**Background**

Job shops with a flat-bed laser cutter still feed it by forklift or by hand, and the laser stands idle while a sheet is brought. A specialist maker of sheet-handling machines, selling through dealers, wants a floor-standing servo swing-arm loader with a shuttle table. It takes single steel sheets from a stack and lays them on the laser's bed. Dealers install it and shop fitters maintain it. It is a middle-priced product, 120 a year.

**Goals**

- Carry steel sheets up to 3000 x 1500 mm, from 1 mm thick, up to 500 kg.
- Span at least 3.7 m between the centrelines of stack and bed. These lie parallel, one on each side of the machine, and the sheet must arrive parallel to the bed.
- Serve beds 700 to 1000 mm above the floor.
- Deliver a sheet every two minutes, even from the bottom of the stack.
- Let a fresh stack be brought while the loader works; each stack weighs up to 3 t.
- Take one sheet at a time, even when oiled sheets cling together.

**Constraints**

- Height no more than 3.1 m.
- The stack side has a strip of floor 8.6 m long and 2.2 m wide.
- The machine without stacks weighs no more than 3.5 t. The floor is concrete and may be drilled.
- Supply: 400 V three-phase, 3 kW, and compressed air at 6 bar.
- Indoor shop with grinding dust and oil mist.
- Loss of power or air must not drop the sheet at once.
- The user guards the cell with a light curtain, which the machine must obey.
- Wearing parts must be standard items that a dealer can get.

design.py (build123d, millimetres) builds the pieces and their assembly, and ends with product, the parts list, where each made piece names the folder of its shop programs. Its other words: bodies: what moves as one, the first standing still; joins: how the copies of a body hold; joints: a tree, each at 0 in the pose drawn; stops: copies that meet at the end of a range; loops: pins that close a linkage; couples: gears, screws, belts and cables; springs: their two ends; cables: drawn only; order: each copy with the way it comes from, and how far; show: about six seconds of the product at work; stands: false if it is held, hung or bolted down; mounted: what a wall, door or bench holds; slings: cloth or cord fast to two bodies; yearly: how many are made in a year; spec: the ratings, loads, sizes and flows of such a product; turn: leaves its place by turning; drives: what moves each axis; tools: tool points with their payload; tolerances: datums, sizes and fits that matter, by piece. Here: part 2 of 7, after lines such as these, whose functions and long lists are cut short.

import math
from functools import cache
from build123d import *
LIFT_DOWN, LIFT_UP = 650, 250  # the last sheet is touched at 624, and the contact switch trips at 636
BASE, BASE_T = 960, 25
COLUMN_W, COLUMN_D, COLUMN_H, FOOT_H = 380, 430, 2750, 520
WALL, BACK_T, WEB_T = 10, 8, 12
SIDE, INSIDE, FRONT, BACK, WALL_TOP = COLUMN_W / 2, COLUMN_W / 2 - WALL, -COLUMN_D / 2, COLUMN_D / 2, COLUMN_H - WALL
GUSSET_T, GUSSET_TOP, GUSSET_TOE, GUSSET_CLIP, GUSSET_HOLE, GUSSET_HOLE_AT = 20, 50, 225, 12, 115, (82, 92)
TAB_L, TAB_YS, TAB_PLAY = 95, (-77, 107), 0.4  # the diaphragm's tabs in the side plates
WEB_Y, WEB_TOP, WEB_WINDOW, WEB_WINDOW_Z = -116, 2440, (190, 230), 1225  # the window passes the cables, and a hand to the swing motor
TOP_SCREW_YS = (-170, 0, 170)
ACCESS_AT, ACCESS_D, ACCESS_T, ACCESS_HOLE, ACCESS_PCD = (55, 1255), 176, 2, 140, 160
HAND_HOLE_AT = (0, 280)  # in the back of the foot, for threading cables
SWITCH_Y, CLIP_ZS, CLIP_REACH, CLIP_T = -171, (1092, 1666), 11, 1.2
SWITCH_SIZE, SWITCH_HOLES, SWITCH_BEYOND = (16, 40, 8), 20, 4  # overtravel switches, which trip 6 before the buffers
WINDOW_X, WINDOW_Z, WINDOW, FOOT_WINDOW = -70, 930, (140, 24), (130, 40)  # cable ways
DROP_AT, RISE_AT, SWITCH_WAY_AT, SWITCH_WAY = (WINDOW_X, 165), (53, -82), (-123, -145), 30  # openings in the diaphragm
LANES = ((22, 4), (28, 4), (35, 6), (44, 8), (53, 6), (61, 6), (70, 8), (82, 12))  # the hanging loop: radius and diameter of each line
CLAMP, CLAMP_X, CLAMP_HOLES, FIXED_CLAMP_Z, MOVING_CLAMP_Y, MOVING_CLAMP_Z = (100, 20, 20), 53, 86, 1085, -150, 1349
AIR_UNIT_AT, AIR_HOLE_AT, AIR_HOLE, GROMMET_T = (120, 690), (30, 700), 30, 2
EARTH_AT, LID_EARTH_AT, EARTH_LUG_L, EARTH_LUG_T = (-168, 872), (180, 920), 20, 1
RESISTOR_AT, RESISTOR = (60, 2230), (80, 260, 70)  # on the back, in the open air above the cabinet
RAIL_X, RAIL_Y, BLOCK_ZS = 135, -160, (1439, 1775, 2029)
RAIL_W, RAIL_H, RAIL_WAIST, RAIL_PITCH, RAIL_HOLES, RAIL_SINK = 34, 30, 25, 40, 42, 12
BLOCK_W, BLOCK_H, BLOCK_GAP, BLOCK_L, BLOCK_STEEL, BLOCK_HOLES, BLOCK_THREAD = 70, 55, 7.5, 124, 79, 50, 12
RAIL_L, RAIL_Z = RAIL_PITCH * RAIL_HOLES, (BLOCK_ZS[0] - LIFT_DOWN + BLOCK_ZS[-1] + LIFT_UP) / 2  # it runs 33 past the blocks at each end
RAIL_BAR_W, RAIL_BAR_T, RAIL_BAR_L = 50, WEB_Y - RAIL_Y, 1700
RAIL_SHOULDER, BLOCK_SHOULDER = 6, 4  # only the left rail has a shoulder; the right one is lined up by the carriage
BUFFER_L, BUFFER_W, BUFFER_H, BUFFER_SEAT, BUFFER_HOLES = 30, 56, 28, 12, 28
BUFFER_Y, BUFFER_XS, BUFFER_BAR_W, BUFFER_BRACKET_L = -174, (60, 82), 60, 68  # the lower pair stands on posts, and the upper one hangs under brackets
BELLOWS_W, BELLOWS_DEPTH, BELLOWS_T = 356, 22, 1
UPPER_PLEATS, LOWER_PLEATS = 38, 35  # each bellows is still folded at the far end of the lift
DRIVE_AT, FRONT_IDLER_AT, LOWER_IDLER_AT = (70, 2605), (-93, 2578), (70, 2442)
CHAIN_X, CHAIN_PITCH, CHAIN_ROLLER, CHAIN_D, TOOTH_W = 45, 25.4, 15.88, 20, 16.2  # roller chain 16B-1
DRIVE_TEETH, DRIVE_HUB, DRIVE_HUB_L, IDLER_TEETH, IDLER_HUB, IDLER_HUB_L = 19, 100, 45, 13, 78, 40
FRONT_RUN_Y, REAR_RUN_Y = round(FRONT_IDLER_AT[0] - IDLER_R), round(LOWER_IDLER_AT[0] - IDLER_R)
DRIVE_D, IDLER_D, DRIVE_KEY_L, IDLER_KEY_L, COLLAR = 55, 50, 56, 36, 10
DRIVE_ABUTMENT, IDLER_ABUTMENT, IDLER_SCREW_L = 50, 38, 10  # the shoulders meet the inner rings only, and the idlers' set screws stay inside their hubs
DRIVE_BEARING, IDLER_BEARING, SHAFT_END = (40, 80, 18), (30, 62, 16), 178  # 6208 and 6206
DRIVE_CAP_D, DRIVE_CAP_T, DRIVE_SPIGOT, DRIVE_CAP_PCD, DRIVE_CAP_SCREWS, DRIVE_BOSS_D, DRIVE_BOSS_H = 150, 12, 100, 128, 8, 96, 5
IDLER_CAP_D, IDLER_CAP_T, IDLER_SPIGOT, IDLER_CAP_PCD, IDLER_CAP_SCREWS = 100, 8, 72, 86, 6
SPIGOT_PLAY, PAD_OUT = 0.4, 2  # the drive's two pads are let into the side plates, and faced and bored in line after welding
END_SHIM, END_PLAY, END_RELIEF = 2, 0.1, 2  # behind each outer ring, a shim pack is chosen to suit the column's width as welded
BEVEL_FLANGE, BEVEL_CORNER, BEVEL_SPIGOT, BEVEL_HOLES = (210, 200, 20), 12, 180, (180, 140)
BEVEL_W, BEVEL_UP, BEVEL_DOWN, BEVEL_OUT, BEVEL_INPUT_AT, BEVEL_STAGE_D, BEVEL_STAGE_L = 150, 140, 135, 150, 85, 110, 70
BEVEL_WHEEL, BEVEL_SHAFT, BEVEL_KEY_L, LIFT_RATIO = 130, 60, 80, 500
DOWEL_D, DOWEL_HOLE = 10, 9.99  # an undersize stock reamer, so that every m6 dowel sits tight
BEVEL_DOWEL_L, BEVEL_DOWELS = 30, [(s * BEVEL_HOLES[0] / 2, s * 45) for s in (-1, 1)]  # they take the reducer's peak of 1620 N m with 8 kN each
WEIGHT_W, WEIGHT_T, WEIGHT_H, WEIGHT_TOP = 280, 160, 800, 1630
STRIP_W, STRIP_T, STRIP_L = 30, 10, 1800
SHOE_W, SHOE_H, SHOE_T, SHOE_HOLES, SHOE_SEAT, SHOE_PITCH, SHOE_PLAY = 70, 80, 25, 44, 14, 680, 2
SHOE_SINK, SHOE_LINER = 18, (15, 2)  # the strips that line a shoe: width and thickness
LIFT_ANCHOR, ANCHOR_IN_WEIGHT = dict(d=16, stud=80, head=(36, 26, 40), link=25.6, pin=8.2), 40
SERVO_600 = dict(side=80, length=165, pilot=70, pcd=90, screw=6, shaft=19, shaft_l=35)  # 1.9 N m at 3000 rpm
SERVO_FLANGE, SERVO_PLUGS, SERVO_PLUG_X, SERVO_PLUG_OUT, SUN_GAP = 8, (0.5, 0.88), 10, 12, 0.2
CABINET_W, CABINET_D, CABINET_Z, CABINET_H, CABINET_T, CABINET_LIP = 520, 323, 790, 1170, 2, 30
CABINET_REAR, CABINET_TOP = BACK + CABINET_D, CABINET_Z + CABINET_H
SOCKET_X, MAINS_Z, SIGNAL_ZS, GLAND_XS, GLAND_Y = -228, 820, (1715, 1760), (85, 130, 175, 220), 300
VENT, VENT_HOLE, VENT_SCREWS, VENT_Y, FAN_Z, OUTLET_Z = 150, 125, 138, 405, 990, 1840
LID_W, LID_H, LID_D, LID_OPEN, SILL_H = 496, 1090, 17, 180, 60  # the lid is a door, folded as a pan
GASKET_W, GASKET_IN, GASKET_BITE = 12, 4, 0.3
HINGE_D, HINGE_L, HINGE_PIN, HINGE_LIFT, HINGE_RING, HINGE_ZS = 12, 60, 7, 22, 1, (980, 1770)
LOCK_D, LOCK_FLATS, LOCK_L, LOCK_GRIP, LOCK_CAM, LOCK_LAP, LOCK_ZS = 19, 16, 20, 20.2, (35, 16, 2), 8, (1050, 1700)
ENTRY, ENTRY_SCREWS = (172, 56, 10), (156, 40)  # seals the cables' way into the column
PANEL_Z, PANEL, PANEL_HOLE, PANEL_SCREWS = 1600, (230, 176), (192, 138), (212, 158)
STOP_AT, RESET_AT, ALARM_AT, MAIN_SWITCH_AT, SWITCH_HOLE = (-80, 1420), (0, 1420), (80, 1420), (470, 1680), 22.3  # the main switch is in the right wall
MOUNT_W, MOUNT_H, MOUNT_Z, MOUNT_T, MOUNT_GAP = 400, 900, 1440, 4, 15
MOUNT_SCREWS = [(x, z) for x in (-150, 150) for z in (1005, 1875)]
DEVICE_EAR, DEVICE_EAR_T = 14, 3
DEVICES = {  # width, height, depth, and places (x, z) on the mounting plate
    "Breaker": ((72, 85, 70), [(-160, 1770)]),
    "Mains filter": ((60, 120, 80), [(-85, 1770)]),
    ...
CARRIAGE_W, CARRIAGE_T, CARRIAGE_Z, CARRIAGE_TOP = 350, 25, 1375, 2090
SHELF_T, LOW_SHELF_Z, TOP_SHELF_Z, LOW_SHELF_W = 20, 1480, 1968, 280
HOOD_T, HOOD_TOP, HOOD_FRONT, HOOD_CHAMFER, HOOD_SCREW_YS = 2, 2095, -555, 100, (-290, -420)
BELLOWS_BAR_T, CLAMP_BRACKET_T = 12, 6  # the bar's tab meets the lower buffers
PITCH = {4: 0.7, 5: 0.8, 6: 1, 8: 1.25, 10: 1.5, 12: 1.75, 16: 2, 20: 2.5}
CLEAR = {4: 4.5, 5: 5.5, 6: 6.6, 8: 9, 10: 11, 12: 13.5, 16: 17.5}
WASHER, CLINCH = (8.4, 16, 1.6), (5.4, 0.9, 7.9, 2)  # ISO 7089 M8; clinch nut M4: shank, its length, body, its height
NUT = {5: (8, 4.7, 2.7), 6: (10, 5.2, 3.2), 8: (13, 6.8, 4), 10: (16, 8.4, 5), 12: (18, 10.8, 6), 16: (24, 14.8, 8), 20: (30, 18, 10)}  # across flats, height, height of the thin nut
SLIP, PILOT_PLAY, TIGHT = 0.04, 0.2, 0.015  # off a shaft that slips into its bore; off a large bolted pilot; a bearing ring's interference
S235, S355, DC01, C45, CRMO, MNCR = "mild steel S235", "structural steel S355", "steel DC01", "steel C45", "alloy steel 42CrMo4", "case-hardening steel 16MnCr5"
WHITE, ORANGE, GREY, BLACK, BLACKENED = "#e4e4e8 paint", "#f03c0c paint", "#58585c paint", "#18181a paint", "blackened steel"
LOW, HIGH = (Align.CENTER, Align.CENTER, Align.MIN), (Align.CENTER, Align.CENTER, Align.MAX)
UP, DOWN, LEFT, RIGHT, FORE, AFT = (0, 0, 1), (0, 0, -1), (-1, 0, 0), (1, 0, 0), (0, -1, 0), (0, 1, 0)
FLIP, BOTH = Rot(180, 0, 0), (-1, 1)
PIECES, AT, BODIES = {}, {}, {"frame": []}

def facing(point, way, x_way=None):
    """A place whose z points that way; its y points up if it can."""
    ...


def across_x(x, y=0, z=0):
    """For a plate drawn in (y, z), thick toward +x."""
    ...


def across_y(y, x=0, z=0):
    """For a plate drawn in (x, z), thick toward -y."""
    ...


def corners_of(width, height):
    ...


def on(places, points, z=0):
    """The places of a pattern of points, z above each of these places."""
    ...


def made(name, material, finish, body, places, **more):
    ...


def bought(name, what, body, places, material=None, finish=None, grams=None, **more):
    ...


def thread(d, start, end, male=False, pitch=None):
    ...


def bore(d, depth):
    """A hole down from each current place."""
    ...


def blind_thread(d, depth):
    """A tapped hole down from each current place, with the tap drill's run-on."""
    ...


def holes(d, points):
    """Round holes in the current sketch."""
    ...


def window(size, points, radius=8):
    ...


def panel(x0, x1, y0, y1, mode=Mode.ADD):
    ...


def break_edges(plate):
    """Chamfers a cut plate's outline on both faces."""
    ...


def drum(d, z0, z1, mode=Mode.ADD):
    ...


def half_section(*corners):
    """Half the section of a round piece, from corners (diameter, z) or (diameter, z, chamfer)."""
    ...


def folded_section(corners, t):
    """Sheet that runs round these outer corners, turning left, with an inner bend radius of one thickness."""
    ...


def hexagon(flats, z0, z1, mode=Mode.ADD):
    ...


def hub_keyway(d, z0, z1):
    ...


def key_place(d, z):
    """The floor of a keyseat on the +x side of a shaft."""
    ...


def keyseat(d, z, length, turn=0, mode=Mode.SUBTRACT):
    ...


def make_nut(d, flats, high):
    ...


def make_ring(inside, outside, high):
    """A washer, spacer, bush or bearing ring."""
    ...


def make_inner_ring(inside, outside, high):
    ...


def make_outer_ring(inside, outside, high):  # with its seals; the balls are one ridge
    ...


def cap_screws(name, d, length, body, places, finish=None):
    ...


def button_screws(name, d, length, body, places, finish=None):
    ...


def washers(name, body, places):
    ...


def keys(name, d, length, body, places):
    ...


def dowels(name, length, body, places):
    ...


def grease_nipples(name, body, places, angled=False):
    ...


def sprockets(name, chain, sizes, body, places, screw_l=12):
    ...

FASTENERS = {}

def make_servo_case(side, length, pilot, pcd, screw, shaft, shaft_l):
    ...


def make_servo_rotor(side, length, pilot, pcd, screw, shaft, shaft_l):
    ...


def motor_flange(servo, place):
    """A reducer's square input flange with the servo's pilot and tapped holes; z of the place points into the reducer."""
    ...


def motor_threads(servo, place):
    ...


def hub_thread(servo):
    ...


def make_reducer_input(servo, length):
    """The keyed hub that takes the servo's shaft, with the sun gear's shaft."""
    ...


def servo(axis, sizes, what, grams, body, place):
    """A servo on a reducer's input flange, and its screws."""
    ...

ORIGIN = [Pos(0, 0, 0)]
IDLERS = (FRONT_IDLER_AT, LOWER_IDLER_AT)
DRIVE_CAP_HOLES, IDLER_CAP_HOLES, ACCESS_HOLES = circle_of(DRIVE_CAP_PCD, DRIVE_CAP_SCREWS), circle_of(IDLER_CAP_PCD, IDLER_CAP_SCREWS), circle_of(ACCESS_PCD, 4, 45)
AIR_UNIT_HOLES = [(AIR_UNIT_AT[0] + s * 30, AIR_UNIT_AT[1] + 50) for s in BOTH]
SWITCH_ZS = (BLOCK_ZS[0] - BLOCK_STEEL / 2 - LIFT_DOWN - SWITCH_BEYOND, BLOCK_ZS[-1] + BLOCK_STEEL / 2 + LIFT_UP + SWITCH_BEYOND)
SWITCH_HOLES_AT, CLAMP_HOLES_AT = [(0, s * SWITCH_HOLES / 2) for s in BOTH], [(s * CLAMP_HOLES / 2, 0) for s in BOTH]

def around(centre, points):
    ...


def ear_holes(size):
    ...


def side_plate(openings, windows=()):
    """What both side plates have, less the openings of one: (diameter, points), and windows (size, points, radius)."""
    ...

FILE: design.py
@cache
def make_left_side_plate():
    with BuildPart() as plate:
        side_plate([(DRIVE_CAP_D + TAB_PLAY, [DRIVE_AT]), (ACCESS_HOLE, [ACCESS_AT]), (4, around(ACCESS_AT, ACCESS_HOLES)),
                    (CLEAR[5], [(SWITCH_Y, z) for z in CLIP_ZS]), (CLEAR[4], [p for z in SWITCH_ZS for p in around((SWITCH_Y, z), SWITCH_HOLES_AT)])])
        break_edges(plate)
    return plate.part


@cache
def make_right_side_plate():
    with BuildPart() as plate:
        side_plate([], [([side + TAB_PLAY for side in BEVEL_FLANGE[:2]], [DRIVE_AT], BEVEL_CORNER + TAB_PLAY / 2)])
        break_edges(plate)
    return plate.part


@cache
def make_bearing_pad():
    with BuildPart() as pad:
        with BuildSketch():
            Circle(DRIVE_CAP_D / 2)
            Circle(DRIVE_SPIGOT / 2, mode=Mode.SUBTRACT)
            holes(8, DRIVE_CAP_HOLES)
        extrude(amount=WALL + PAD_OUT)
    return pad.part


@cache
def make_reducer_pad():
    with BuildPart() as pad:
        with BuildSketch():
            RectangleRounded(*BEVEL_FLANGE[:2], BEVEL_CORNER)
            Circle(BEVEL_SPIGOT / 2, mode=Mode.SUBTRACT)
            holes(10, corners_of(*BEVEL_HOLES))
            holes(DOWEL_HOLE, BEVEL_DOWELS)
        extrude(amount=WALL + PAD_OUT)
    return pad.part


@cache
def make_back_plate():
    with BuildPart() as plate:
        with BuildSketch():
            panel(-INSIDE, INSIDE, BASE_T, WALL_TOP)
            window(WINDOW, [(WINDOW_X, WINDOW_Z)])
            holes(ACCESS_HOLE, [HAND_HOLE_AT])
            holes(4, [*around(HAND_HOLE_AT, ACCESS_HOLES), *around(RESISTOR_AT, ear_holes(RESISTOR))])
            holes(5, around((WINDOW_X, WINDOW_Z), corners_of(*ENTRY_SCREWS)))
            holes(8, MOUNT_SCREWS)
            holes(6, [*AIR_UNIT_HOLES, EARTH_AT])
            holes(AIR_HOLE, [AIR_HOLE_AT])
        extrude(amount=BACK_T)
    return plate.part


@cache
def make_front_plate():
    with BuildPart() as plate:
        with BuildSketch():
            panel(-INSIDE, INSIDE, BASE_T, FOOT_H - WALL)
        extrude(amount=WALL)
    return plate.part


@cache
def make_diaphragm():
    with BuildPart() as plate:
        with BuildSketch():
            panel(-INSIDE, INSIDE, FRONT, BACK - BACK_T)
            with Locations(*[(0, y) for y in TAB_YS]):
                Rectangle(COLUMN_W - 2, TAB_L)
            window(FOOT_WINDOW, [DROP_AT, RISE_AT])
            holes(SWITCH_WAY, [SWITCH_WAY_AT])
        extrude(amount=WALL)
    return plate.part


@cache
def make_web():
    with BuildPart() as plate:
        with BuildSketch():
            panel(-INSIDE, INSIDE, FOOT_H, WEB_TOP)
            window(WEB_WINDOW, [(0, WEB_WINDOW_Z)], 20)
            holes(6, around((-CLAMP_X, FIXED_CLAMP_Z), CLAMP_HOLES_AT))
        extrude(amount=WEB_T)
    return plate.part


@cache
def make_gusset():
    high = FOOT_H - BASE_T
    with BuildPart() as gusset:
        with BuildSketch():
            Polygon((GUSSET_CLIP, 0), (GUSSET_TOE, 0), (GUSSET_TOE, GUSSET_CLIP), (GUSSET_TOP, high), (0, high), (0, GUSSET_CLIP), align=None)
            holes(GUSSET_HOLE, [GUSSET_HOLE_AT])
        extrude(amount=GUSSET_T)
        break_edges(gusset)
    return gusset.part


TOP_HOLES = [(s * (SIDE - WALL / 2), y) for s in BOTH for y in TOP_SCREW_YS]


@cache
def make_top_plate():
    with BuildPart() as plate:
        with BuildSketch():
            Rectangle(COLUMN_W + 6, COLUMN_D)
        extrude(amount=WALL)
        break_edges(plate)
        with Locations(*[(*p, WALL) for p in TOP_HOLES]):
            CounterSinkHole(CLEAR[5] / 2, 1.12 * 5, counter_sink_angle=90)
    return plate.part


@cache
def make_access_cover():
    with BuildPart() as cover:
        with BuildSketch():
            Circle(ACCESS_D / 2)
            holes(CLEAR[4], ACCESS_HOLES)
        extrude(amount=ACCESS_T)
    return cover.part


made("Base plate", S235, WHITE, "frame", ORIGIN)
made("Left side plate", S235, WHITE, "frame", [across_x(-SIDE)])
made("Right side plate", S235, WHITE, "frame", [across_x(INSIDE)])
made("Bearing pad", S235, WHITE, "frame", [facing((-INSIDE, *DRIVE_AT), LEFT)])
made("Reducer pad", S235, WHITE, "frame", [across_x(INSIDE, *DRIVE_AT)])
made("Back plate", S235, WHITE, "frame", [across_y(BACK)])
made("Front plate", S235, WHITE, "frame", [across_y(FRONT + WALL)])
made("Diaphragm", S235, WHITE, "frame", [Pos(0, 0, FOOT_H - WALL)])
made("Web", S235, WHITE, "frame", [across_y(WEB_Y + WEB_T)])
made("Gusset", S235, WHITE, "frame", [Rot(0, 0, turn) * across_y(s * (along - WALL - GUSSET_T / 2) + GUSSET_T / 2, out, BASE_T)
                                      for turn, out, along in ((180, SIDE, BACK), (0, SIDE, BACK), (90, BACK, SIDE), (270, BACK, SIDE)) for s in BOTH])
made("Top plate", S235, WHITE, "frame", [Pos(0, 0, WALL_TOP)])
bought("Top plate screw", "ISO10642 M5x20", "frame", on(ORIGIN, TOP_HOLES, COLUMN_H))
made("Access cover", DC01, WHITE, "frame", [facing((-SIDE, *ACCESS_AT), LEFT), facing((HAND_HOLE_AT[0], BACK, HAND_HOLE_AT[1]), AFT)])
button_screws("Access cover screw", 4, 10, "frame", on(AT["Access cover"], ACCESS_HOLES, ACCESS_T), WHITE)

# ================================================================ lift guides
RAIL_HOLES_AT = [((k - (RAIL_HOLES - 1) / 2) * RAIL_PITCH, 0) for k in range(RAIL_HOLES)]
LOWER_STOP_Z, UPPER_STOP_Z = CARRIAGE_Z - BELLOWS_BAR_T - LIFT_DOWN, TOP_SHELF_Z + SHELF_T + LIFT_UP
BUFFER_HOLES_AT = [(0, s * BUFFER_HOLES / 2) for s in BOTH]
RAILS = [facing((s * RAIL_X, RAIL_Y, RAIL_Z), FORE, UP) for s in BOTH]


def rail_section(play):
    w, n, h = RAIL_W / 2 + play, RAIL_WAIST / 2 + play, RAIL_H
    half = [(w, -play), (w, 0.45 * h), (n, 0.58 * h), (n, 0.68 * h), (w, 0.8 * h), (w, 0.95 * h + play), (w - 0.05 * h, h + play)]
    with BuildSketch(Plane.YZ) as section:
        Polygon(*half, *[(-a, b) for a, b in half[::-1]], align=None)
    return section.sketch


@cache
def make_rail():
    with BuildPart() as rail:
        extrude(rail_section(0), amount=RAIL_L / 2, both=True)
        with Locations(*[(*p, RAIL_H) for p in RAIL_HOLES_AT]):
            CounterBoreHole(CLEAR[8] / 2, 7, RAIL_SINK)
    return rail.part


@cache
def make_guide_block():
    with BuildPart() as block:
        with Locations((0, 0, BLOCK_GAP)):
            Box(BLOCK_STEEL, BLOCK_W, BLOCK_H - BLOCK_GAP, align=LOW)
            Box(BLOCK_L, BLOCK_W - 2, BLOCK_H - BLOCK_GAP - 2, align=LOW)  # end caps with their wipers
        extrude(rail_section(0.15), amount=BLOCK_L, both=True, mode=Mode.SUBTRACT)
        with Locations(*[(*p, BLOCK_H) for p in corners_of(BLOCK_HOLES, BLOCK_HOLES)]):
            bore(8, BLOCK_THREAD)
    return block.part


def make_seat_bar(shoulder):
    with BuildPart() as bar:
        Box(RAIL_BAR_L, RAIL_BAR_W, RAIL_BAR_T, align=HIGH)
        if shoulder:
            with BuildSketch():
                panel(-RAIL_BAR_L / 2, RAIL_BAR_L / 2, RAIL_W / 2, RAIL_BAR_W / 2)
            extrude(amount=shoulder)
        with Locations(*RAIL_HOLES_AT):
            blind_thread(8, 21)
    return bar.part


def make_rail_bar():
    return make_seat_bar(RAIL_SHOULDER)


def make_follower_bar():
    return make_seat_bar(0)


def make_buffer_seat(width, high):
    with BuildPart() as seat:
        Box(BUFFER_L, width, high, align=HIGH)
        with Locations(*BUFFER_HOLES_AT):
            blind_thread(6, 16)
    return seat.part


@cache
def make_buffer_post():
    return make_buffer_seat(BUFFER_BAR_W, LOWER_STOP_Z - BUFFER_H - FOOT_H)


@cache
def make_buffer_bracket():
    return make_buffer_seat(BUFFER_BRACKET_L, BUFFER_BAR_W)


@cache
def make_lift_buffer():
    with BuildPart() as buffer:
        Box(BUFFER_L, BUFFER_W, BUFFER_H, align=LOW)
        with Locations(*[(*p, BUFFER_H) for p in BUFFER_HOLES_AT]):
            CounterBoreHole(CLEAR[6] / 2, 5.5, BUFFER_H - BUFFER_SEAT)
    return buffer.part


@cache
def make_lift_switch():
    with BuildPart() as switch:
        Box(*SWITCH_SIZE, align=LOW)
        with Locations(*SWITCH_HOLES_AT):
            Hole(4 / 2)
    return switch.part


@cache
def make_cable_clip():
    with BuildPart() as clip:
        with BuildSketch():
            panel(-6, CLIP_REACH, -6, 6)
            Circle(CLEAR[5] / 2, mode=Mode.SUBTRACT)
        extrude(amount=CLIP_T)
        with Locations(facing((CLIP_REACH, 0, 4), AFT)):
            drum(7.6, -6, 6)
            drum(4, -6, 6, Mode.SUBTRACT)
    return clip.part


@cache
def make_cable_clamp():  # its two halves are one solid
    with BuildPart() as clamp:
        Box(*CLAMP, align=LOW)
        for radius, d in LANES:
            with Locations(facing((CLAMP_X - radius, CLAMP[1] / 2, CLAMP[2] / 2), AFT)):
                bore(d, CLAMP[1])
        with Locations(*CLAMP_HOLES_AT):
            Hole(CLEAR[6] / 2)
    return clamp.part


def nuts(name, d, body, places, thin=False, pitch=""):
    bought(name, f"{'ISO4035' if thin else 'ISO4032'} M{d}{pitch and f'x{pitch}'}", body, places)
    FASTENERS[name] = lambda: make_nut(d, NUT[d][0], NUT[d][1 + thin])


def make_bellows(high, pleats):
    """Pleated front cover; its flat end strips are bonded on with hook-and-loop tape."""
    folds = 2 * pleats
    rise = (high - 2 * BELLOWS_T) / folds
    ridge = [(BELLOWS_DEPTH * (k % 2), BELLOWS_T + k * rise) for k in range(folds + 1)]
    outer = [(min(y, BELLOWS_DEPTH - 2 * BELLOWS_T), z) for y, z in ridge]
    with BuildPart() as bellows:
        with BuildSketch(Plane.YZ):
            Polygon(*outer, *[(y + 2 * BELLOWS_T, z) for y, z in outer[::-1]], align=None)
            panel(0, BELLOWS_DEPTH, 0, BELLOWS_T)
            panel(0, BELLOWS_DEPTH, high - BELLOWS_T, high)
        extrude(amount=BELLOWS_W / 2, both=True)
    return bellows.part


def make_upper_bellows():
    return make_bellows(WALL_TOP - HOOD_TOP, UPPER_PLEATS)


def make_lower_bellows():
    return make_bellows(CARRIAGE_Z - BELLOWS_BAR_T - FOOT_H, LOWER_PLEATS)


GUIDE = f"roller profile rail and carriage 35, standard, {RAIL_L} long, 57.9 kN"
made("Rail bar", S235, WHITE, "frame", RAILS[:1])
made("Follower bar", S235, WHITE, "frame", RAILS[1:])
bought("Rail", GUIDE, "frame", RAILS, "bearing steel", "ground steel", 10200)
cap_screws("Rail screw", 8, 35, "frame", on(RAILS, RAIL_HOLES_AT, RAIL_H - RAIL_SINK))
bought("Guide block", GUIDE, "carriage", on(RAILS, [(z - RAIL_Z, 0) for z in BLOCK_ZS]), "bearing steel", "ground steel", 1570,
       threads=[thread(8, (*p, BLOCK_H), (*p, BLOCK_H - BLOCK_THREAD)) for p in corners_of(BLOCK_HOLES, BLOCK_HOLES)])
made("Buffer post", S235, WHITE, "frame", [Pos(s * BUFFER_XS[0], BUFFER_Y, LOWER_STOP_Z - BUFFER_H) * Rot(0, 0, 90) for s in BOTH])
made("Buffer bracket", S235, WHITE, "frame", [Pos(s * BUFFER_XS[1], WEB_Y - BUFFER_BRACKET_L / 2, UPPER_STOP_Z + BUFFER_H) * FLIP for s in BOTH])
bought("Lift buffer", "polyurethane buffer block 56 x 30 x 28, with steel sleeves", "frame", AT["Buffer post"] + AT["Buffer bracket"], "polyurethane", "#c8a020 plastic", 75)
cap_screws("Lift buffer screw", 6, 25, "frame", on(AT["Lift buffer"], BUFFER_HOLES_AT, BUFFER_SEAT))
bought("Lift switch", "flat inductive switch 24 V, PNP, NC, 5 mm", "frame", [across_x(-INSIDE, SWITCH_Y, z) for z in SWITCH_ZS], "zinc", "black plastic", 25, threads=[thread(4, (*p, 0), (*p, SWITCH_SIZE[2])) for p in SWITCH_HOLES_AT])
button_screws("Lift switch screw", 4, 16, "frame", [at * FLIP for at in on(AT["Lift switch"], SWITCH_HOLES_AT, -WALL)], WHITE)
bought("Cable clip", "rubber-lined steel P-clip for a 4 mm cable, M5", "frame", [across_x(-INSIDE, SWITCH_Y, z) for z in CLIP_ZS], "steel", "zinc steel")
cap_screws("Cable clip screw", 5, 16, "frame", [at * FLIP for at in on(AT["Cable clip"], [(0, 0)], -WALL)], BLACKENED)
nuts("Cable clip nut", 5, "frame", on(AT["Cable clip"], [(0, 0)], CLIP_T))
bought("Cable clamp", "split strain relief clamp, eight ways, with steel sleeves", ["frame", "carriage"], [across_y(WEB_Y, -CLAMP_X, FIXED_CLAMP_Z), facing((CLAMP_X, MOVING_CLAMP_Y, MOVING_CLAMP_Z), AFT)], "PA6", "black plastic", 45)
cap_screws("Fixed clamp screw", 6, 30, "frame", on(AT["Cable clamp"][:1], CLAMP_HOLES_AT, CLAMP[2]))
bought("Upper bellows", "pleated bellows way cover, coated fabric, 356 wide, 1350 open", "carriage", [Pos(0, FRONT, HOOD_TOP)], "fabric", "#161618 fabric", 500)
bought("Lower bellows", "pleated bellows way cover, coated fabric, 356 wide, 1700 open", "carriage", [Pos(0, FRONT, FOOT_H)], "fabric", "#161618 fabric", 650)

# ================================================================ lift drive
SPROCKET_SEAT = CHAIN_X - TOOTH_W / 2  # the collar between the two sprockets of a shaft
DRIVE_KEY_Z, IDLER_KEY_Z = SPROCKET_SEAT + DRIVE_KEY_L / 2 + 1, SPROCKET_SEAT + IDLER_HUB_L / 2 + 3
PAD_FACE = SIDE + PAD_OUT
DRIVE_SHAFT_END, BEVEL_KEY_Z = PAD_FACE + BEVEL_OUT - 2, PAD_FACE + BEVEL_OUT / 2
BEVEL_INPUT = facing((0, -BEVEL_DOWN - BEVEL_STAGE_L, BEVEL_INPUT_AT), AFT, UP)
DRIVE_SHAFT, IDLER_SHAFTS, BEVEL = across_x(0, *DRIVE_AT), [across_x(0, *p) for p in IDLERS], across_x(PAD_FACE, *DRIVE_AT)
IDLER_BODIES = ["front idler", "lower idler"]


@cache
def make_drive_shaft():
    journal, seat = DRIVE_BEARING[0], SHAFT_END - DRIVE_BEARING[2]
    with BuildPart() as shaft:
        revolve(half_section((0, -SHAFT_END), (journal + TIGHT, -SHAFT_END, 1), (journal + TIGHT, -seat), (DRIVE_D - SLIP, -seat, (DRIVE_D - DRIVE_ABUTMENT) / 2), (DRIVE_D - SLIP, -SPROCKET_SEAT),
                             (DRIVE_D + COLLAR, -SPROCKET_SEAT, 0.5), (DRIVE_D + COLLAR, SPROCKET_SEAT, 0.5), (DRIVE_D - SLIP, SPROCKET_SEAT), (DRIVE_D - SLIP, PAD_FACE, 0.5),
                             (journal - SLIP, PAD_FACE), (journal - SLIP, DRIVE_SHAFT_END, 1), (0, DRIVE_SHAFT_END)), Axis.Z)
        for s in BOTH:
            keyseat(DRIVE_D, s * DRIVE_KEY_Z, DRIVE_KEY_L)
        keyseat(journal, BEVEL_KEY_Z, BEVEL_KEY_L)
    return shaft.part


@cache
def make_idler_shaft():
    journal, seat = IDLER_BEARING[0] + TIGHT, SHAFT_END - IDLER_BEARING[2]
    half = [(IDLER_D + COLLAR, SPROCKET_SEAT, 0.5), (IDLER_D - SLIP, SPROCKET_SEAT), (IDLER_D - SLIP, seat, (IDLER_D - IDLER_ABUTMENT) / 2), (journal, seat), (journal, SHAFT_END, 1), (0, SHAFT_END)]
    with BuildPart() as shaft:
        revolve(half_section(*[(d, -z, *edge) for d, z, *edge in half[::-1]], *half), Axis.Z)
        for s in BOTH:
            keyseat(IDLER_D, s * IDLER_KEY_Z, IDLER_KEY_L)
    return shaft.part


def bearing_pocket(bearing, spigot, face):
    """The inner end of a housing's section: spigot, a sliding seat for the outer ring and its shims, and the relief behind the inner ring."""
    floor, mouth, seat = SHAFT_END + END_SHIM - face, SHAFT_END - bearing[2] - 1 - face, bearing[1] + TIGHT
    return [(0, floor + END_RELIEF), (bearing[1] - 10, floor + END_RELIEF), (bearing[1] - 10, floor), (seat, floor), (seat, mouth, 0.8), (spigot, mouth, 1), (spigot, 0)]


@cache
def make_drive_housing():
    top = DRIVE_CAP_T + DRIVE_BOSS_H
    with BuildPart() as housing:
        revolve(half_section(*bearing_pocket(DRIVE_BEARING, DRIVE_SPIGOT - SLIP, PAD_FACE), (DRIVE_CAP_D, 0, 0.5), (DRIVE_CAP_D, DRIVE_CAP_T, 1.5), (DRIVE_BOSS_D, DRIVE_CAP_T), (DRIVE_BOSS_D, top, 2), (0, top)), Axis.Z)
        with Locations(*[(*p, DRIVE_CAP_T) for p in DRIVE_CAP_HOLES]):
            bore(CLEAR[8], DRIVE_CAP_T)
        with Locations((0, 0, top)):  # for the grease nipple
            bore(6, 9)
            Hole((6 - PITCH[6]) / 2)
    return housing.part


@cache
def make_idler_housing():
    with BuildPart() as housing:
        revolve(half_section(*bearing_pocket(IDLER_BEARING, IDLER_SPIGOT, SIDE), (IDLER_CAP_D, 0, 0.5), (IDLER_CAP_D, IDLER_CAP_T, 1), (0, IDLER_CAP_T)), Axis.Z)
        with Locations(*[(*p, IDLER_CAP_T) for p in IDLER_CAP_HOLES]):
            bore(CLEAR[6], IDLER_CAP_T)
    return housing.part


@cache
def make_lift_reducer():
    with BuildPart() as case:
        with BuildSketch():
            RectangleRounded(*BEVEL_FLANGE[:2], BEVEL_CORNER)
            holes(CLEAR[10], corners_of(*BEVEL_HOLES))
            holes(DOWEL_HOLE, BEVEL_DOWELS)  # reamed on into the pad, with the flange screwed down
        extrude(amount=BEVEL_FLANGE[2])
        with BuildSketch(Plane.XY.offset(BEVEL_FLANGE[2])):
            with Locations((0, (BEVEL_UP - BEVEL_DOWN) / 2)):
                RectangleRounded(BEVEL_W, BEVEL_UP + BEVEL_DOWN, 14)
        extrude(amount=BEVEL_OUT - BEVEL_FLANGE[2])
        chamfer(case.edges().group_by(Axis.Z)[-1], 6)
        drum(BEVEL_SPIGOT - PILOT_PLAY, -4, 0)
        with Locations(BEVEL_INPUT):  # the planetary input stage
            drum(BEVEL_STAGE_D, 18, BEVEL_STAGE_L)
            drum(SERVO_600["shaft"] + 0.1, 0, BEVEL_STAGE_L + BEVEL_DOWN, Mode.SUBTRACT)
        motor_flange(SERVO_600, BEVEL_INPUT)
        drum(BEVEL_WHEEL + 2, BEVEL_INPUT_AT - 30.05, BEVEL_INPUT_AT + 30.05, Mode.SUBTRACT)
        drum(BEVEL_SHAFT + 0.1, -4, BEVEL_OUT, Mode.SUBTRACT)
    return case.part


@cache
def make_lift_reducer_output():
    with BuildPart() as output:
        drum(BEVEL_SHAFT, 0, BEVEL_OUT)
        drum(BEVEL_WHEEL, BEVEL_INPUT_AT - 30, BEVEL_INPUT_AT + 30)
        drum(DRIVE_BEARING[0], 0, BEVEL_OUT, Mode.SUBTRACT)
        hub_keyway(DRIVE_BEARING[0], 0, BEVEL_OUT)
    return output.part


def make_lift_reducer_input():
    return make_reducer_input(SERVO_600, BEVEL_STAGE_L + BEVEL_DOWN - BEVEL_WHEEL / 2 - SUN_GAP)


def make_lift_motor():
    return make_servo_case(**SERVO_600)


def make_lift_rotor():
    return make_servo_rotor(**SERVO_600)

def ball_bearings(name, number, sizes, bodies, places, base="frame"):
    what = f"deep groove ball bearing {number}, {sizes[0]} x {sizes[1]} x {sizes[2]}"
    bought(f"{name} inner ring", what, bodies, places, "bearing steel", "ground steel")
    bought(f"{name} outer ring", what, base, places, "bearing steel", "ground steel")
    FASTENERS[f"{name} inner ring"], FASTENERS[f"{name} outer ring"] = lambda: make_inner_ring(*sizes), lambda: make_outer_ring(*sizes)


def end_shims(name, inside, bearing):
    """The pack behind each of this bearing's outer rings."""
    _, outside, high = bearing
    bought(f"{name} shim", f"pack of shim rings {inside} x {outside}, DIN 988, {END_SHIM - END_PLAY:g} thick", "frame", on(AT[f"{name} bearing outer ring"], [(0, 0)], high + END_PLAY), "steel", "bright steel")
    FASTENERS[f"{name} shim"] = lambda: make_ring(inside, outside - PILOT_PLAY, END_SHIM - END_PLAY)


def at_both_ends(shafts, z):
    return [shaft * turn * Pos(0, 0, z) for shaft in shafts for turn in (FLIP, Rot(0, 0, 0))]


made("Drive shaft", CRMO, BLACKENED, "drive shaft", [DRIVE_SHAFT])
made("Idler shaft", CRMO, BLACKENED, IDLER_BODIES, IDLER_SHAFTS)
keys("Drive key", DRIVE_D, DRIVE_KEY_L, "drive shaft", [DRIVE_SHAFT * key_place(DRIVE_D, s * DRIVE_KEY_Z) for s in BOTH])
keys("Reducer key", DRIVE_BEARING[0], BEVEL_KEY_L, "drive shaft", [DRIVE_SHAFT * key_place(DRIVE_BEARING[0], BEVEL_KEY_Z)])
keys("Idler key", IDLER_D, IDLER_KEY_L, IDLER_BODIES, [shaft * key_place(IDLER_D, s * IDLER_KEY_Z) for shaft in IDLER_SHAFTS for s in BOTH])
sprockets("Drive sprocket", "16B-1", (CHAIN_PITCH, CHAIN_ROLLER, DRIVE_TEETH, TOOTH_W, DRIVE_HUB, DRIVE_HUB_L, DRIVE_D), "drive shaft", at_both_ends([DRIVE_SHAFT], CHAIN_X))
sprockets("Idler sprocket", "16B-1", (CHAIN_PITCH, CHAIN_ROLLER, IDLER_TEETH, TOOTH_W, IDLER_HUB, IDLER_HUB_L, IDLER_D), IDLER_BODIES, at_both_ends(IDLER_SHAFTS, CHAIN_X), IDLER_SCREW_L)
ball_bearings("Drive bearing", "6208-RS", DRIVE_BEARING, "drive shaft", at_both_ends([DRIVE_SHAFT], SHAFT_END - DRIVE_BEARING[2])[:1])
ball_bearings("Idler bearing", "6206-2RS", IDLER_BEARING, IDLER_BODIES, at_both_ends(IDLER_SHAFTS, SHAFT_END - IDLER_BEARING[2]))
end_shims("Drive", 63, DRIVE_BEARING)
end_shims("Idler", 50, IDLER_BEARING)
made("Drive housing", C45, "zinc steel", "frame", at_both_ends([DRIVE_SHAFT], PAD_FACE)[:1])
made("Idler housing", C45, "zinc steel", "frame", at_both_ends(IDLER_SHAFTS, SIDE))
cap_screws("Drive housing screw", 8, 22, "frame", on(AT["Drive housing"], DRIVE_CAP_HOLES, DRIVE_CAP_T))
cap_screws("Idler housing screw", 6, 16, "frame", on(AT["Idler housing"], IDLER_CAP_HOLES, IDLER_CAP_T))
grease_nipples("Grease nipple", "frame", on(AT["Drive housing"], [(0, 0)], DRIVE_CAP_T + DRIVE_BOSS_H))
BEVEL_UNIT = f"helical-bevel reducer with planetary input and hollow shaft 40, {LIFT_RATIO} to 1, 900 N m"
bought("Lift reducer", BEVEL_UNIT, "frame", [BEVEL], "cast iron", "#3c3c40 paint", 27000, threads=motor_threads(SERVO_600, BEVEL_INPUT))
bought("Lift reducer output", BEVEL_UNIT, "drive shaft", [BEVEL], "steel", "bright steel", 6500)
bought("Lift reducer input", BEVEL_UNIT, "lift rotor", [BEVEL * BEVEL_INPUT], "steel", "bright steel", 450, threads=hub_thread(SERVO_600))
cap_screws("Lift reducer screw", 10, 30, "frame", on([BEVEL], corners_of(*BEVEL_HOLES), BEVEL_FLANGE[2]))
dowels("Lift reducer dowel", BEVEL_DOWEL_L, "frame", on([BEVEL], BEVEL_DOWELS, BEVEL_FLANGE[2] - BEVEL_DOWEL_L))
servo("Lift", SERVO_600, "600 W", 3600, "frame", BEVEL * BEVEL_INPUT)

# ================================================================ counterweight
WEIGHT = across_y(REAR_RUN_Y + WEIGHT_T / 2, 0, WEIGHT_TOP - WEIGHT_H / 2)
SHOES = [facing((s * WEIGHT_W / 2, t * SHOE_PITCH / 2, WEIGHT_T / 2), (s, 0, 0), UP) for s in BOTH for t in BOTH]
SHOE_HOLES_AT = [(s * SHOE_HOLES / 2, 0) for s in BOTH]
WEIGHT_ANCHORS = [facing((s * CHAIN_X, WEIGHT_H / 2, WEIGHT_T / 2), AFT) for s in BOTH]
SHOE_FLOOR = INSIDE - STRIP_W - WEIGHT_W / 2 - SHOE_PLAY
SHOE_WALL = STRIP_T / 2 + SHOE_PLAY + SHOE_LINER[1]
LINERS = [Pos(0, 0, SHOE_FLOOR - SHOE_LINER[1]), *[facing((s * SHOE_WALL, 0, SHOE_FLOOR + SHOE_LINER[0] / 2), (-s, 0, 0), UP) for s in BOTH]]


@cache
def make_counterweight():
    with BuildPart() as weight:
        with BuildSketch():
            RectangleRounded(WEIGHT_W, WEIGHT_H, 12)
        extrude(amount=WEIGHT_T)
        with Locations(*on(SHOES, SHOE_HOLES_AT)):
            blind_thread(8, 19)
        with Locations(*WEIGHT_ANCHORS):
            blind_thread(16, ANCHOR_IN_WEIGHT + 5)
    return weight.part


@cache
def make_guide_shoe():
    with BuildPart() as shoe:
        Box(SHOE_W, SHOE_H, SHOE_T, align=LOW)
        with Locations((0, 0, SHOE_FLOOR - SHOE_LINER[1])):
            Box(2 * SHOE_WALL, SHOE_H, SHOE_T, align=LOW, mode=Mode.SUBTRACT)
        with Locations(*[(*p, SHOE_T) for p in SHOE_HOLES_AT]):
            CounterBoreHole(CLEAR[8] / 2, SHOE_SINK / 2, SHOE_T - SHOE_SEAT)
    return shoe.part


@cache
def make_shoe_liner():
    with BuildPart() as liner:
        Box(SHOE_LINER[0], SHOE_H, SHOE_LINER[1], align=LOW)
    return liner.part


@cache
def make_guide_strip():
    with BuildPart() as strip:
        Box(STRIP_W, STRIP_T, STRIP_L, align=LOW)
    return strip.part


@cache
def make_chain_anchor(d, stud, head, link, pin):
    with BuildPart() as anchor:
        revolve(half_section((0, 0), (d, 0, 1), (d, stud), (0, stud)), Axis.Z)
        with Locations((0, 0, stud)):
            Box(*head, align=LOW)
        with Locations((0, 0, stud + 0.35 * head[2])):  # takes the chain's last inner link
            Box(link, *head[1:], align=LOW, mode=Mode.SUBTRACT)
        with Locations(facing((0, 0, anchor_pin(stud, head)), RIGHT)):
            Cylinder(pin / 2, head[0] + pin / 2)
    return anchor.part


def anchor_pin(stud, head, **_):
    return stud + 0.7 * head[2]


def chain_anchors(name, chain, sizes, body, places):
    bought(name, f"chain anchor bolt M{sizes['d']} for roller chain {chain}, with its pin", body, places, "steel", "zinc steel", threads=[thread(sizes["d"], (0, 0, 0), (0, 0, sizes["stud"]), True)])
    FASTENERS[name] = lambda: make_chain_anchor(**sizes)


made("Counterweight", S235, GREY, "counterweight", [WEIGHT], threads=[thread(16, at.position, (at * Pos(0, 0, -ANCHOR_IN_WEIGHT - 5)).position) for at in WEIGHT_ANCHORS])
made("Guide shoe", "aluminium 6061-T6", "anodised aluminium", "counterweight", [WEIGHT * shoe for shoe in SHOES])
bought("Shoe liner", f"self-adhesive sliding strip {SHOE_LINER[0]} x {SHOE_LINER[1]}, UHMW polyethylene, cut to {SHOE_H}", "counterweight", [shoe * liner for shoe in AT["Guide shoe"] for liner in LINERS], "plastic", "white plastic", 2)
washers("Guide shoe washer", "counterweight", on(AT["Guide shoe"], SHOE_HOLES_AT, SHOE_SEAT))
cap_screws("Guide shoe screw", 8, 30, "counterweight", on(AT["Guide shoe washer"], [(0, 0)], WASHER[2]))
made("Guide strip", S235, "bright steel", "frame", [Pos(s * (INSIDE - STRIP_W / 2), REAR_RUN_Y, FOOT_H) for s in BOTH])
chain_anchors("Weight anchor", "16B-1", LIFT_ANCHOR, "counterweight", [Pos(s * CHAIN_X, REAR_RUN_Y, WEIGHT_TOP - ANCHOR_IN_WEIGHT) for s in BOTH])
nuts("Weight anchor nut", 16, "counterweight", [Pos(s * CHAIN_X, REAR_RUN_Y, WEIGHT_TOP) for s in BOTH])


# ================================================================ cabinet on the column's back
CABINET_CORNERS = [(-CABINET_W / 2 + CABINET_LIP, CABINET_REAR), (-CABINET_W / 2, CABINET_REAR), (-CABINET_W / 2, BACK), (CABINET_W / 2, BACK), (CABINET_W / 2, CABINET_REAR), (CABINET_W / 2 - CABINET_LIP, CABINET_REAR)]
VENTS = [facing((-CABINET_W / 2, VENT_Y, FAN_Z), LEFT), facing((CABINET_W / 2, VENT_Y, OUTLET_Z), RIGHT)]
SOCKETS = [facing((SOCKET_X, BACK, z), FORE) for z in (MAINS_Z, *SIGNAL_ZS)]
GLANDS = [facing((x, GLAND_Y, z), way) for z, way in ((CABINET_TOP, UP), (CABINET_Z, DOWN)) for x in GLAND_XS]
MOUNT_Y, LID_Y, LID_Z = BACK + CABINET_T + MOUNT_GAP + MOUNT_T, CABINET_REAR - CABINET_T + LOCK_GRIP, CABINET_Z + CABINET_H / 2  # the faces that carry the gear
SWITCHES = [*[facing((x, LID_Y, z), AFT) for x, z in (STOP_AT, RESET_AT, ALARM_AT)], facing((CABINET_W / 2, *MAIN_SWITCH_AT), RIGHT)]
HINGES = [Pos((LID_W + HINGE_D) / 2, CABINET_REAR + HINGE_D / 2, z) for z in HINGE_ZS]
LOCKS_AT = [(CABINET_LIP - CABINET_W / 2 + LOCK_CAM[0] - LOCK_LAP, z) for z in LOCK_ZS]
LOCKS, LOCK_BODIES, DOOR = [facing((x, LID_Y, z), AFT) for x, z in LOCKS_AT], ["lower lock", "upper lock"], "cabinet door"
ENTRY_HOLES = around((WINDOW_X, WINDOW_Z), corners_of(*ENTRY_SCREWS))
EARTH_STUD, LID_STUD = facing((EARTH_AT[0], BACK + CABINET_T, EARTH_AT[1]), AFT), across_y(LID_Y - CABINET_T, *LID_EARTH_AT)


def entry_x(lane):
    """Where a line passes from the cabinet into the column."""
    return -28 - 10 * lane


@cache
def make_cabinet_shell():
    with BuildPart() as shell:
        extrude(Pos(0, 0, CABINET_Z) * folded_section(CABINET_CORNERS, CABINET_T), amount=CABINET_H, dir=UP)
        with Locations(across_y(BACK, WINDOW_X, WINDOW_Z)):
            Box(*WINDOW, CABINET_T, align=HIGH, mode=Mode.SUBTRACT)
        with Locations(*on([across_y(BACK)], MOUNT_SCREWS)):
            bore(CLEAR[8], CABINET_T)
        with Locations(across_y(BACK, *EARTH_AT)):
            bore(CLEAR[6], CABINET_T)
        with Locations(*SOCKETS):
            bore(20.5, CABINET_T)
        with Locations(*VENTS):
            Box(VENT_HOLE, VENT_HOLE, CABINET_T, align=HIGH, mode=Mode.SUBTRACT)
            with Locations(*corners_of(VENT_SCREWS, VENT_SCREWS)):
                bore(CLINCH[0], CABINET_T)
        with Locations(*on([across_y(BACK)], ENTRY_HOLES)):
            bore(CLEAR[5], CABINET_T)
        with Locations(SWITCHES[-1]):
            bore(SWITCH_HOLE, CABINET_T)
    return shell.part


@cache
def make_cabinet_end():
    with BuildPart() as end:
        with BuildSketch():
            with Locations((0, BACK + CABINET_D / 2)):
                RectangleRounded(CABINET_W - 2 * CABINET_T, CABINET_D - 2 * CABINET_T, CABINET_T + 1)
            holes(20.5, [(x, GLAND_Y) for x in GLAND_XS])
        extrude(amount=CABINET_T)
    return end.part


@cache
def make_cabinet_sill():
    with BuildPart() as sill:
        Box(CABINET_W - 2 * CABINET_LIP, SILL_H, CABINET_T, align=LOW)
    return sill.part


@cache
def make_cabinet_lid():
    with BuildPart() as lid:
        for plane, across, along in ((Plane.XZ, LID_W, LID_H), (Plane.YZ, LID_H, LID_W)):
            section = folded_section([(-across / 2, LID_D), (-across / 2, 0), (across / 2, 0), (across / 2, LID_D)], CABINET_T)
            extrude(Pos(0, LID_Z) * (plane * section), amount=along / 2 - 2 * CABINET_T, both=True)
        with BuildSketch():
            with Locations(*LOCKS_AT):
                Circle((LOCK_D + PILOT_PLAY) / 2)
            with Locations(*[(x, z + s * (LOCK_FLATS + PILOT_PLAY + LOCK_D) / 2) for x, z in LOCKS_AT for s in BOTH]):  # the flats that keep a lock from turning
                Rectangle(LOCK_D, LOCK_D, mode=Mode.SUBTRACT)
            with Locations((0, PANEL_Z)):
                RectangleRounded(*PANEL_HOLE, 2)
            for d, points in ((CLINCH[0], around((0, PANEL_Z), corners_of(*PANEL_SCREWS))), (SWITCH_HOLE, [STOP_AT, RESET_AT, ALARM_AT]), (CLEAR[6], [LID_EARTH_AT])):
                with Locations(*points):
                    Circle(d / 2)
        extrude(amount=CABINET_T, mode=Mode.SUBTRACT)
    return lid.part


@cache
def make_lid_gasket():  # as the locked door squeezes it, by a quarter of its 22
    with BuildPart() as gasket:
        with BuildSketch():
            RectangleRounded(LID_W - 2 * GASKET_IN, LID_H - 2 * GASKET_IN, 4)
            Rectangle(LID_W - 2 * (GASKET_IN + GASKET_W), LID_H - 2 * (GASKET_IN + GASKET_W), mode=Mode.SUBTRACT)
        extrude(amount=LID_Y - CABINET_T - CABINET_REAR + GASKET_BITE)
    return gasket.part


def welding_rib(way, half):
    """The flat by which a hinge's lower (-1) or upper (1) half is welded on."""
    with Locations(facing(Vector(way) * HINGE_D / 2 + (0, 0, half * HINGE_L / 4), way)):
        Box(HINGE_D / 3, HINGE_L / 2 - HINGE_D / 2, 1, align=HIGH)


@cache
def make_lower_hinge():
    with BuildPart() as half:
        revolve(half_section((0, -HINGE_L / 2), (HINGE_D, -HINGE_L / 2, 3.5), (HINGE_D, -HINGE_RING / 2), (HINGE_PIN, -HINGE_RING / 2), (HINGE_PIN, HINGE_LIFT, 1), (0, HINGE_LIFT)), Axis.Z)
        welding_rib(FORE, -1)
    return half.part


@cache
def make_upper_hinge():
    with BuildPart() as half:
        revolve(half_section((HINGE_PIN + PILOT_PLAY, HINGE_RING / 2), (HINGE_D, HINGE_RING / 2), (HINGE_D, HINGE_L / 2, 3.5), (0, HINGE_L / 2), (0, HINGE_LIFT + 1), (HINGE_PIN + PILOT_PLAY, HINGE_LIFT + 1)), Axis.Z)
        welding_rib(LEFT, 1)
    return half.part


@cache
def make_lock_barrel():
    with BuildPart() as barrel:
        drum(LOCK_D, -LOCK_L, 0)
        Box(LOCK_D, LOCK_FLATS, 2 * LOCK_L, mode=Mode.INTERSECT)
        revolve(half_section((0, 0), (23, 0), (23, 2.5, 1), (0, 2.5)), Axis.Z)
        Hole(13.1 / 2)
    return barrel.part


@cache
def make_lock_plug():  # with its cam
    reach, wide, thick = LOCK_CAM
    with BuildPart() as plug:
        drum(13, -LOCK_GRIP, 2.5)
        with Locations((0, 0, 2.5)):
            Box(2.3, 7.8, 16, align=HIGH, mode=Mode.SUBTRACT)
        with BuildSketch(Plane.XY.offset(-LOCK_GRIP - thick)):
            Circle(wide / 2)
            panel(0, reach, -wide / 2, wide / 2)
            fillet(vertices().group_by(Axis.X)[-1], 3)
        extrude(amount=thick)
        hexagon(8, -LOCK_GRIP - thick - 3.5, -LOCK_GRIP - thick)
    return plug.part


@cache
def make_cable_entry():  # its sealing membranes are one with the frame
    with BuildPart() as plate:
        with BuildSketch():
            with Locations((WINDOW_X, WINDOW_Z)):
                RectangleRounded(*ENTRY[:2], 6)
            holes(CLEAR[5], ENTRY_HOLES)
            for lane, d in (*[(k, d) for k, (_, d) in enumerate(LANES[:-1])], *[(k, 4) for k in (-1, 9, 10)]):
                holes(d, [(entry_x(lane), WINDOW_Z)])
        extrude(amount=ENTRY[2])
    return plate.part


@cache
def make_mounting_plate():
    with BuildPart() as plate:
        with BuildSketch():
            with Locations((0, MOUNT_Z)):
                RectangleRounded(MOUNT_W, MOUNT_H, 6)
            holes(CLEAR[8], MOUNT_SCREWS)
            holes(4, [p for size, places in DEVICES.values() for place in places for p in around(place, ear_holes(size))])
        extrude(amount=MOUNT_T)
    return plate.part


@cache
def make_device(w, h, deep):
    """Switchgear for a mounting plate: a case on a foot with two ears, and a terminal step above and below."""
    with BuildPart() as device:
        Box(w, h + 2 * DEVICE_EAR, DEVICE_EAR_T, align=LOW)
        Box(w, h, 0.7 * deep, align=LOW)
        Box(w, 0.6 * h, deep, align=LOW)
        with Locations(*ear_holes((w, h))):
            Hole(CLEAR[4] / 2)
        with Locations((0, 0, 0.7 * deep)):
            with GridLocations(10, 0.8 * h, int(w // 12), 2):
                Box(6, 6, 5, align=HIGH, mode=Mode.SUBTRACT)
        with Locations((0, 0, deep)):
            Box(0.7 * w, 0.3 * h, 1, align=HIGH, mode=Mode.SUBTRACT)
    return device.part


def make_vent(deep):
    """A louvred grille, and what lies behind it in the cut-out."""
    with BuildPart() as vent:
        with BuildSketch():
            RectangleRounded(VENT, VENT, 4)
            holes(CLEAR[4], corners_of(VENT_SCREWS, VENT_SCREWS))
        extrude(amount=4)
        Box(VENT_HOLE - 1, VENT_HOLE - 1, deep, align=HIGH)
        drum(VENT_HOLE - 9, -deep, 0, Mode.SUBTRACT)
        with GridLocations(0, 11, 1, 11):
            Box(VENT_HOLE - 5, 5, 4, align=LOW, mode=Mode.SUBTRACT)
        if deep > 20:  # the fan's motor and blades
            drum(48, -deep, 0)
            with Locations(*[Rot(0, 0, 72 * k) * Pos(38, 0, -deep / 2) * Rot(35, 0, 0) for k in range(5)]):
                Box(36, 36, 2)
    return vent.part


def make_filter_fan():
    return make_vent(50)


def make_outlet_filter():
    return make_vent(12)


@cache
def make_touch_panel():
    with BuildPart() as screen:
        with BuildSketch():
            RectangleRounded(*PANEL, 6)
            holes(CLEAR[4], corners_of(*PANEL_SCREWS))
        extrude(amount=5)
        Box(PANEL_HOLE[0] - 2, PANEL_HOLE[1] - 2, 35, align=HIGH)
        with Locations((0, 0, 5)):
            Box(154, 86, 1, align=HIGH, mode=Mode.SUBTRACT)
    return screen.part


@cache
def make_emergency_stop():
    with BuildPart() as button:
        revolve(half_section((0, -45), (20, -45), (20, -14), (22, -14), (22, 0), (29.5, 0), (29.5, 11, 1), (18, 11), (18, 20), (40, 20, 1), (40, 39, 7), (0, 39)), Axis.Z)
    return button.part


def make_pilot_device(high):
    with BuildPart() as device:
        revolve(half_section((0, -45), (20, -45), (20, -14), (22, -14), (22, 0), (29.5, 0), (29.5, 8, 1), (24, 8), (24, high, 1.5), (0, high)), Axis.Z)
    return device.part


def make_reset_button():
    return make_pilot_device(12)


def make_vacuum_alarm():
    return make_pilot_device(18)


@cache
def make_main_switch():
    with BuildPart() as switch:
        revolve(half_section((0, -55), (20, -55), (20, -14), (22, -14), (22, 0), (0, 0)), Axis.Z)
        Box(64, 64, 6, align=LOW)
        drum(44, 6, 16)
        Box(12, 52, 34, align=LOW)
    return switch.part


@cache
def make_socket():
    with BuildPart() as socket:
        revolve(half_section((0, -14), (20, -14, 1), (20, 0), (30, 0), (30, 5, 1), (26, 5), (26, 24, 1), (19, 24), (19, 10), (0, 10)), Axis.Z)
        with Locations((9, 0, 10)):  # its key
            Box(3, 3, 12, align=LOW)
    return socket.part


@cache
def make_gland():
    with BuildPart() as gland:
        revolve(half_section((10, -10), (20, -10, 1), (20, 0), (22, 0), (22, 24, 4), (10, 24)), Axis.Z)
        hexagon(24, 0, 5)
        drum(10, 0, 5, Mode.SUBTRACT)
    return gland.part


@cache
def make_earth_lug():
    with BuildPart() as lug:
        with BuildSketch():
            Circle(6)
            panel(0, EARTH_LUG_L, -2.5, 2.5)
            Circle(CLEAR[6] / 2, mode=Mode.SUBTRACT)
        extrude(amount=EARTH_LUG_T)
        with Locations(facing((EARTH_LUG_L, 0, 3.2), LEFT)):  # the barrel that is crimped on the wire
            drum(6, 0, EARTH_LUG_L / 2)
    return lug.part


@cache
def make_hose_grommet():
    bore_d, neck, under = AIR_HOLE - 2 * GROMMET_T, AIR_HOLE - PILOT_PLAY, -BACK_T - 0.1
    with BuildPart() as grommet:
        revolve(half_section((bore_d, under - 3), (AIR_HOLE - 1, under - 3), (AIR_HOLE + 1, under), (neck, under), (neck, 0),  # its barb
                             (AIR_HOLE + 8, 0), (AIR_HOLE + 8, GROMMET_T, 0.6), (bore_d, GROMMET_T, 0.6)), Axis.Z)
    return grommet.part


@cache
def make_air_unit():
    with BuildPart() as unit:
        with BuildSketch():
            with Locations((0, 30)):
                Rectangle(84, 64)
            holes(CLEAR[6], around((-AIR_UNIT_AT[0], -AIR_UNIT_AT[1]), AIR_UNIT_HOLES))
        extrude(amount=3)
        with Locations((0, 10, 3)):
            Box(70, 44, 60, align=LOW)
        with Locations(facing((0, 0, 35), AFT)):
            drum(44, -100, 0)  # bowl
            drum(34, 0, 75)  # setting knob
        with Locations((0, 10)):
            drum(40, 63, 78)  # gauge
        with Locations(facing((-35, 10, 35), LEFT)):
            bore(20.96, 14)  # G1/2 inlet
    return unit.part


RATINGS = {
    "Breaker": ("circuit breaker, 3 poles and neutral, C16, 400 V", "white plastic", 460),
    "Mains filter": ("mains filter, three phases and neutral, 400 V 16 A", "zinc steel", 950),
    "Contactor": ("safety contactor, 4 poles, 400 V 18 A, coil 24 V", "grey plastic", 560),
    "Power supply": ("power supply 230 V to 24 V, 240 W, fused and short-circuit proof", "anodised aluminium", 1000),
    "PLC": ("PLC 24 V, 32 inputs, 24 outputs, three motion axes, Ethernet", "#40444c plastic", 800),
    "Safety relay": ("modular safety relay 24 V, two channels, with monitored reset, instant and delayed outputs", "yellow plastic", 520),
    "Servo drive": ("servo drive 220 V 750 W, 15 A peak, with brake output, built-in braking resistor and safe torque off", "#2c2c30 plastic", 1200),
    "Inverter": ("frequency inverter 400 V 750 W, with brake output, encoder input and safe torque off", "#50545a plastic", 1100),
    "Terminal row": ("row of 48 terminals, 4 mm2, 400 V, with neutral and earth bars", "grey plastic", 600),
}
made("Cabinet shell", DC01, WHITE, "frame", ORIGIN)
made("Cabinet end", DC01, WHITE, "frame", [Pos(0, 0, CABINET_Z), Pos(0, 0, CABINET_TOP - CABINET_T)])
made("Cabinet sill", DC01, WHITE, "frame", [across_y(CABINET_REAR, 0, z) for z in (CABINET_Z + SILL_H / 2, CABINET_TOP - SILL_H / 2)])
made("Cabinet lid", DC01, WHITE, DOOR, [across_y(LID_Y)])
bought("Lid gasket", "self-adhesive EPDM foam door seal 12 x 22", DOOR, [across_y(LID_Y - CABINET_T, 0, LID_Z)], "foam", "black foam", 110)
HINGE, LOCK = "weld-on lift-off door hinge 12 x 60 with brass ring, 30 kg a pair", "quarter-turn cabinet lock M19 x 20 with a straight cam of 35"
bought("Lower hinge", HINGE, "frame", HINGES, S235, WHITE, 32)
bought("Upper hinge", HINGE, DOOR, HINGES, S235, WHITE, 19)
bought("Hinge ring", HINGE, "frame", on(HINGES, [(0, 0)], -HINGE_RING / 2), "brass", "brass")
bought("Lock barrel", LOCK, DOOR, LOCKS, "zinc", "chrome", 21, threads=[thread(LOCK_D, (0, 0, 0), (0, 0, -LOCK_L), True, 1)])
bought("Lock plug", LOCK, LOCK_BODIES, LOCKS, "zinc", "zinc steel", 26)
bought("Lock nut", LOCK, DOOR, [at * FLIP for at in on(LOCKS, [(0, 0)], -CABINET_T)], "steel", "zinc steel", threads=[thread(LOCK_D, (0, 0, 0), (0, 0, 3), pitch=1)])
bought("Cable entry", "split cable entry plate 172 x 56 with sealing inserts, IP54", "frame", [across_y(BACK + CABINET_T + ENTRY[2])], "PA6", "grey plastic", 90)
cap_screws("Cable entry screw", 5, 20, "frame", [facing((x, BACK + CABINET_T + ENTRY[2], z), AFT) for x, z in ENTRY_HOLES])
made("Mounting plate", "galvanised steel DX51D", "zinc steel", "frame", [across_y(MOUNT_Y)])
bought("Mounting spacer", f"steel spacer sleeve 8.4 x 20 x {MOUNT_GAP}", "frame", [facing((x, BACK + CABINET_T, z), AFT) for x, z in MOUNT_SCREWS], "steel", "zinc steel")
cap_screws("Cabinet screw", 8, 30, "frame", [facing((x, MOUNT_Y, z), AFT) for x, z in MOUNT_SCREWS])
for device, (case, spots) in DEVICES.items():
    bought(device, RATINGS[device][0], "frame", [facing((x, MOUNT_Y, z), AFT) for x, z in spots], "plastic", *RATINGS[device][1:])
    FASTENERS[device] = lambda case=case: make_device(*case)
cap_screws("Device screw", 4, 8, "frame", [at for device, (case, _) in DEVICES.items() for at in on(AT[device], ear_holes(case), DEVICE_EAR_T)])
bought("Braking resistor", "braking resistor 50 ohm 400 W in a perforated guard, with thermal switch", "frame", [facing((RESISTOR_AT[0], BACK, RESISTOR_AT[1]), AFT)], "steel", "zinc steel", 1600)
cap_screws("Resistor screw", 4, 10, "frame", on(AT["Braking resistor"], ear_holes(RESISTOR), DEVICE_EAR_T))
bought("Filter fan", "filter fan 150 x 150, 24 V 6 W, 60 m3/h", "frame", VENTS[:1], "ABS", "#a8a8ac plastic", 420)
bought("Outlet filter", "outlet filter 150 x 150", "frame", VENTS[1:], "ABS", "#a8a8ac plastic", 120)
button_screws("Vent screw", 4, 10, "frame", on(VENTS, corners_of(VENT_SCREWS, VENT_SCREWS), 4))
bought("Touch panel", "touch panel 7 inch, 24 V 8 W, Ethernet", DOOR, [facing((0, LID_Y, PANEL_Z), AFT)], "ABS", "#303236 plastic", 800)
button_screws("Panel screw", 4, 10, DOOR, on(AT["Touch panel"], corners_of(*PANEL_SCREWS), 5))
bought("Vent nut", "CLINCH M4", "frame", [at * FLIP for at in on(VENTS, corners_of(VENT_SCREWS, VENT_SCREWS), -CABINET_T)])
bought("Panel nut", "CLINCH M4", DOOR, on([across_y(LID_Y - CABINET_T, 0, PANEL_Z)], corners_of(*PANEL_SCREWS)))
M22 = [thread(22, (0, 0, 0), (0, 0, -14), True, 1.5)]
bought("Emergency stop", "emergency stop button, 22 mm hole, two NC contacts, 24 V", DOOR, SWITCHES[:1], "plastic", "red plastic", 60, threads=M22)
bought("Reset button", "push button, 22 mm hole, one NO contact, 24 V", DOOR, SWITCHES[1:2], "plastic", "blue plastic", 40, threads=M22)
bought("Vacuum alarm", "flashing buzzer, 22 mm hole, 24 V, 90 dB", DOOR, SWITCHES[2:3], "plastic", "red plastic", 25, threads=M22)
bought("Main switch", "lockable main switch, 22 mm hole, 3 poles and neutral, 400 V 25 A", "frame", SWITCHES[3:], "plastic", "yellow plastic", 130, threads=M22)
bought("Switch nut", "panel nut M22 x 1.5", [DOOR, DOOR, DOOR, "frame"], [at * FLIP for at in on(SWITCHES, [(0, 0)], -CABINET_T)], "brass", "nickel", threads=[thread(22, (0, 0, 0), (0, 0, 5), pitch=1.5)])
bought("Mains inlet", "keyed panel plug M20, 3P+N+PE, 400 V 16 A", "frame", SOCKETS[:1], "zinc", "black plastic", 60, threads=[thread(20, (0, 0, 0), (0, 0, -14), True, 1.5)])
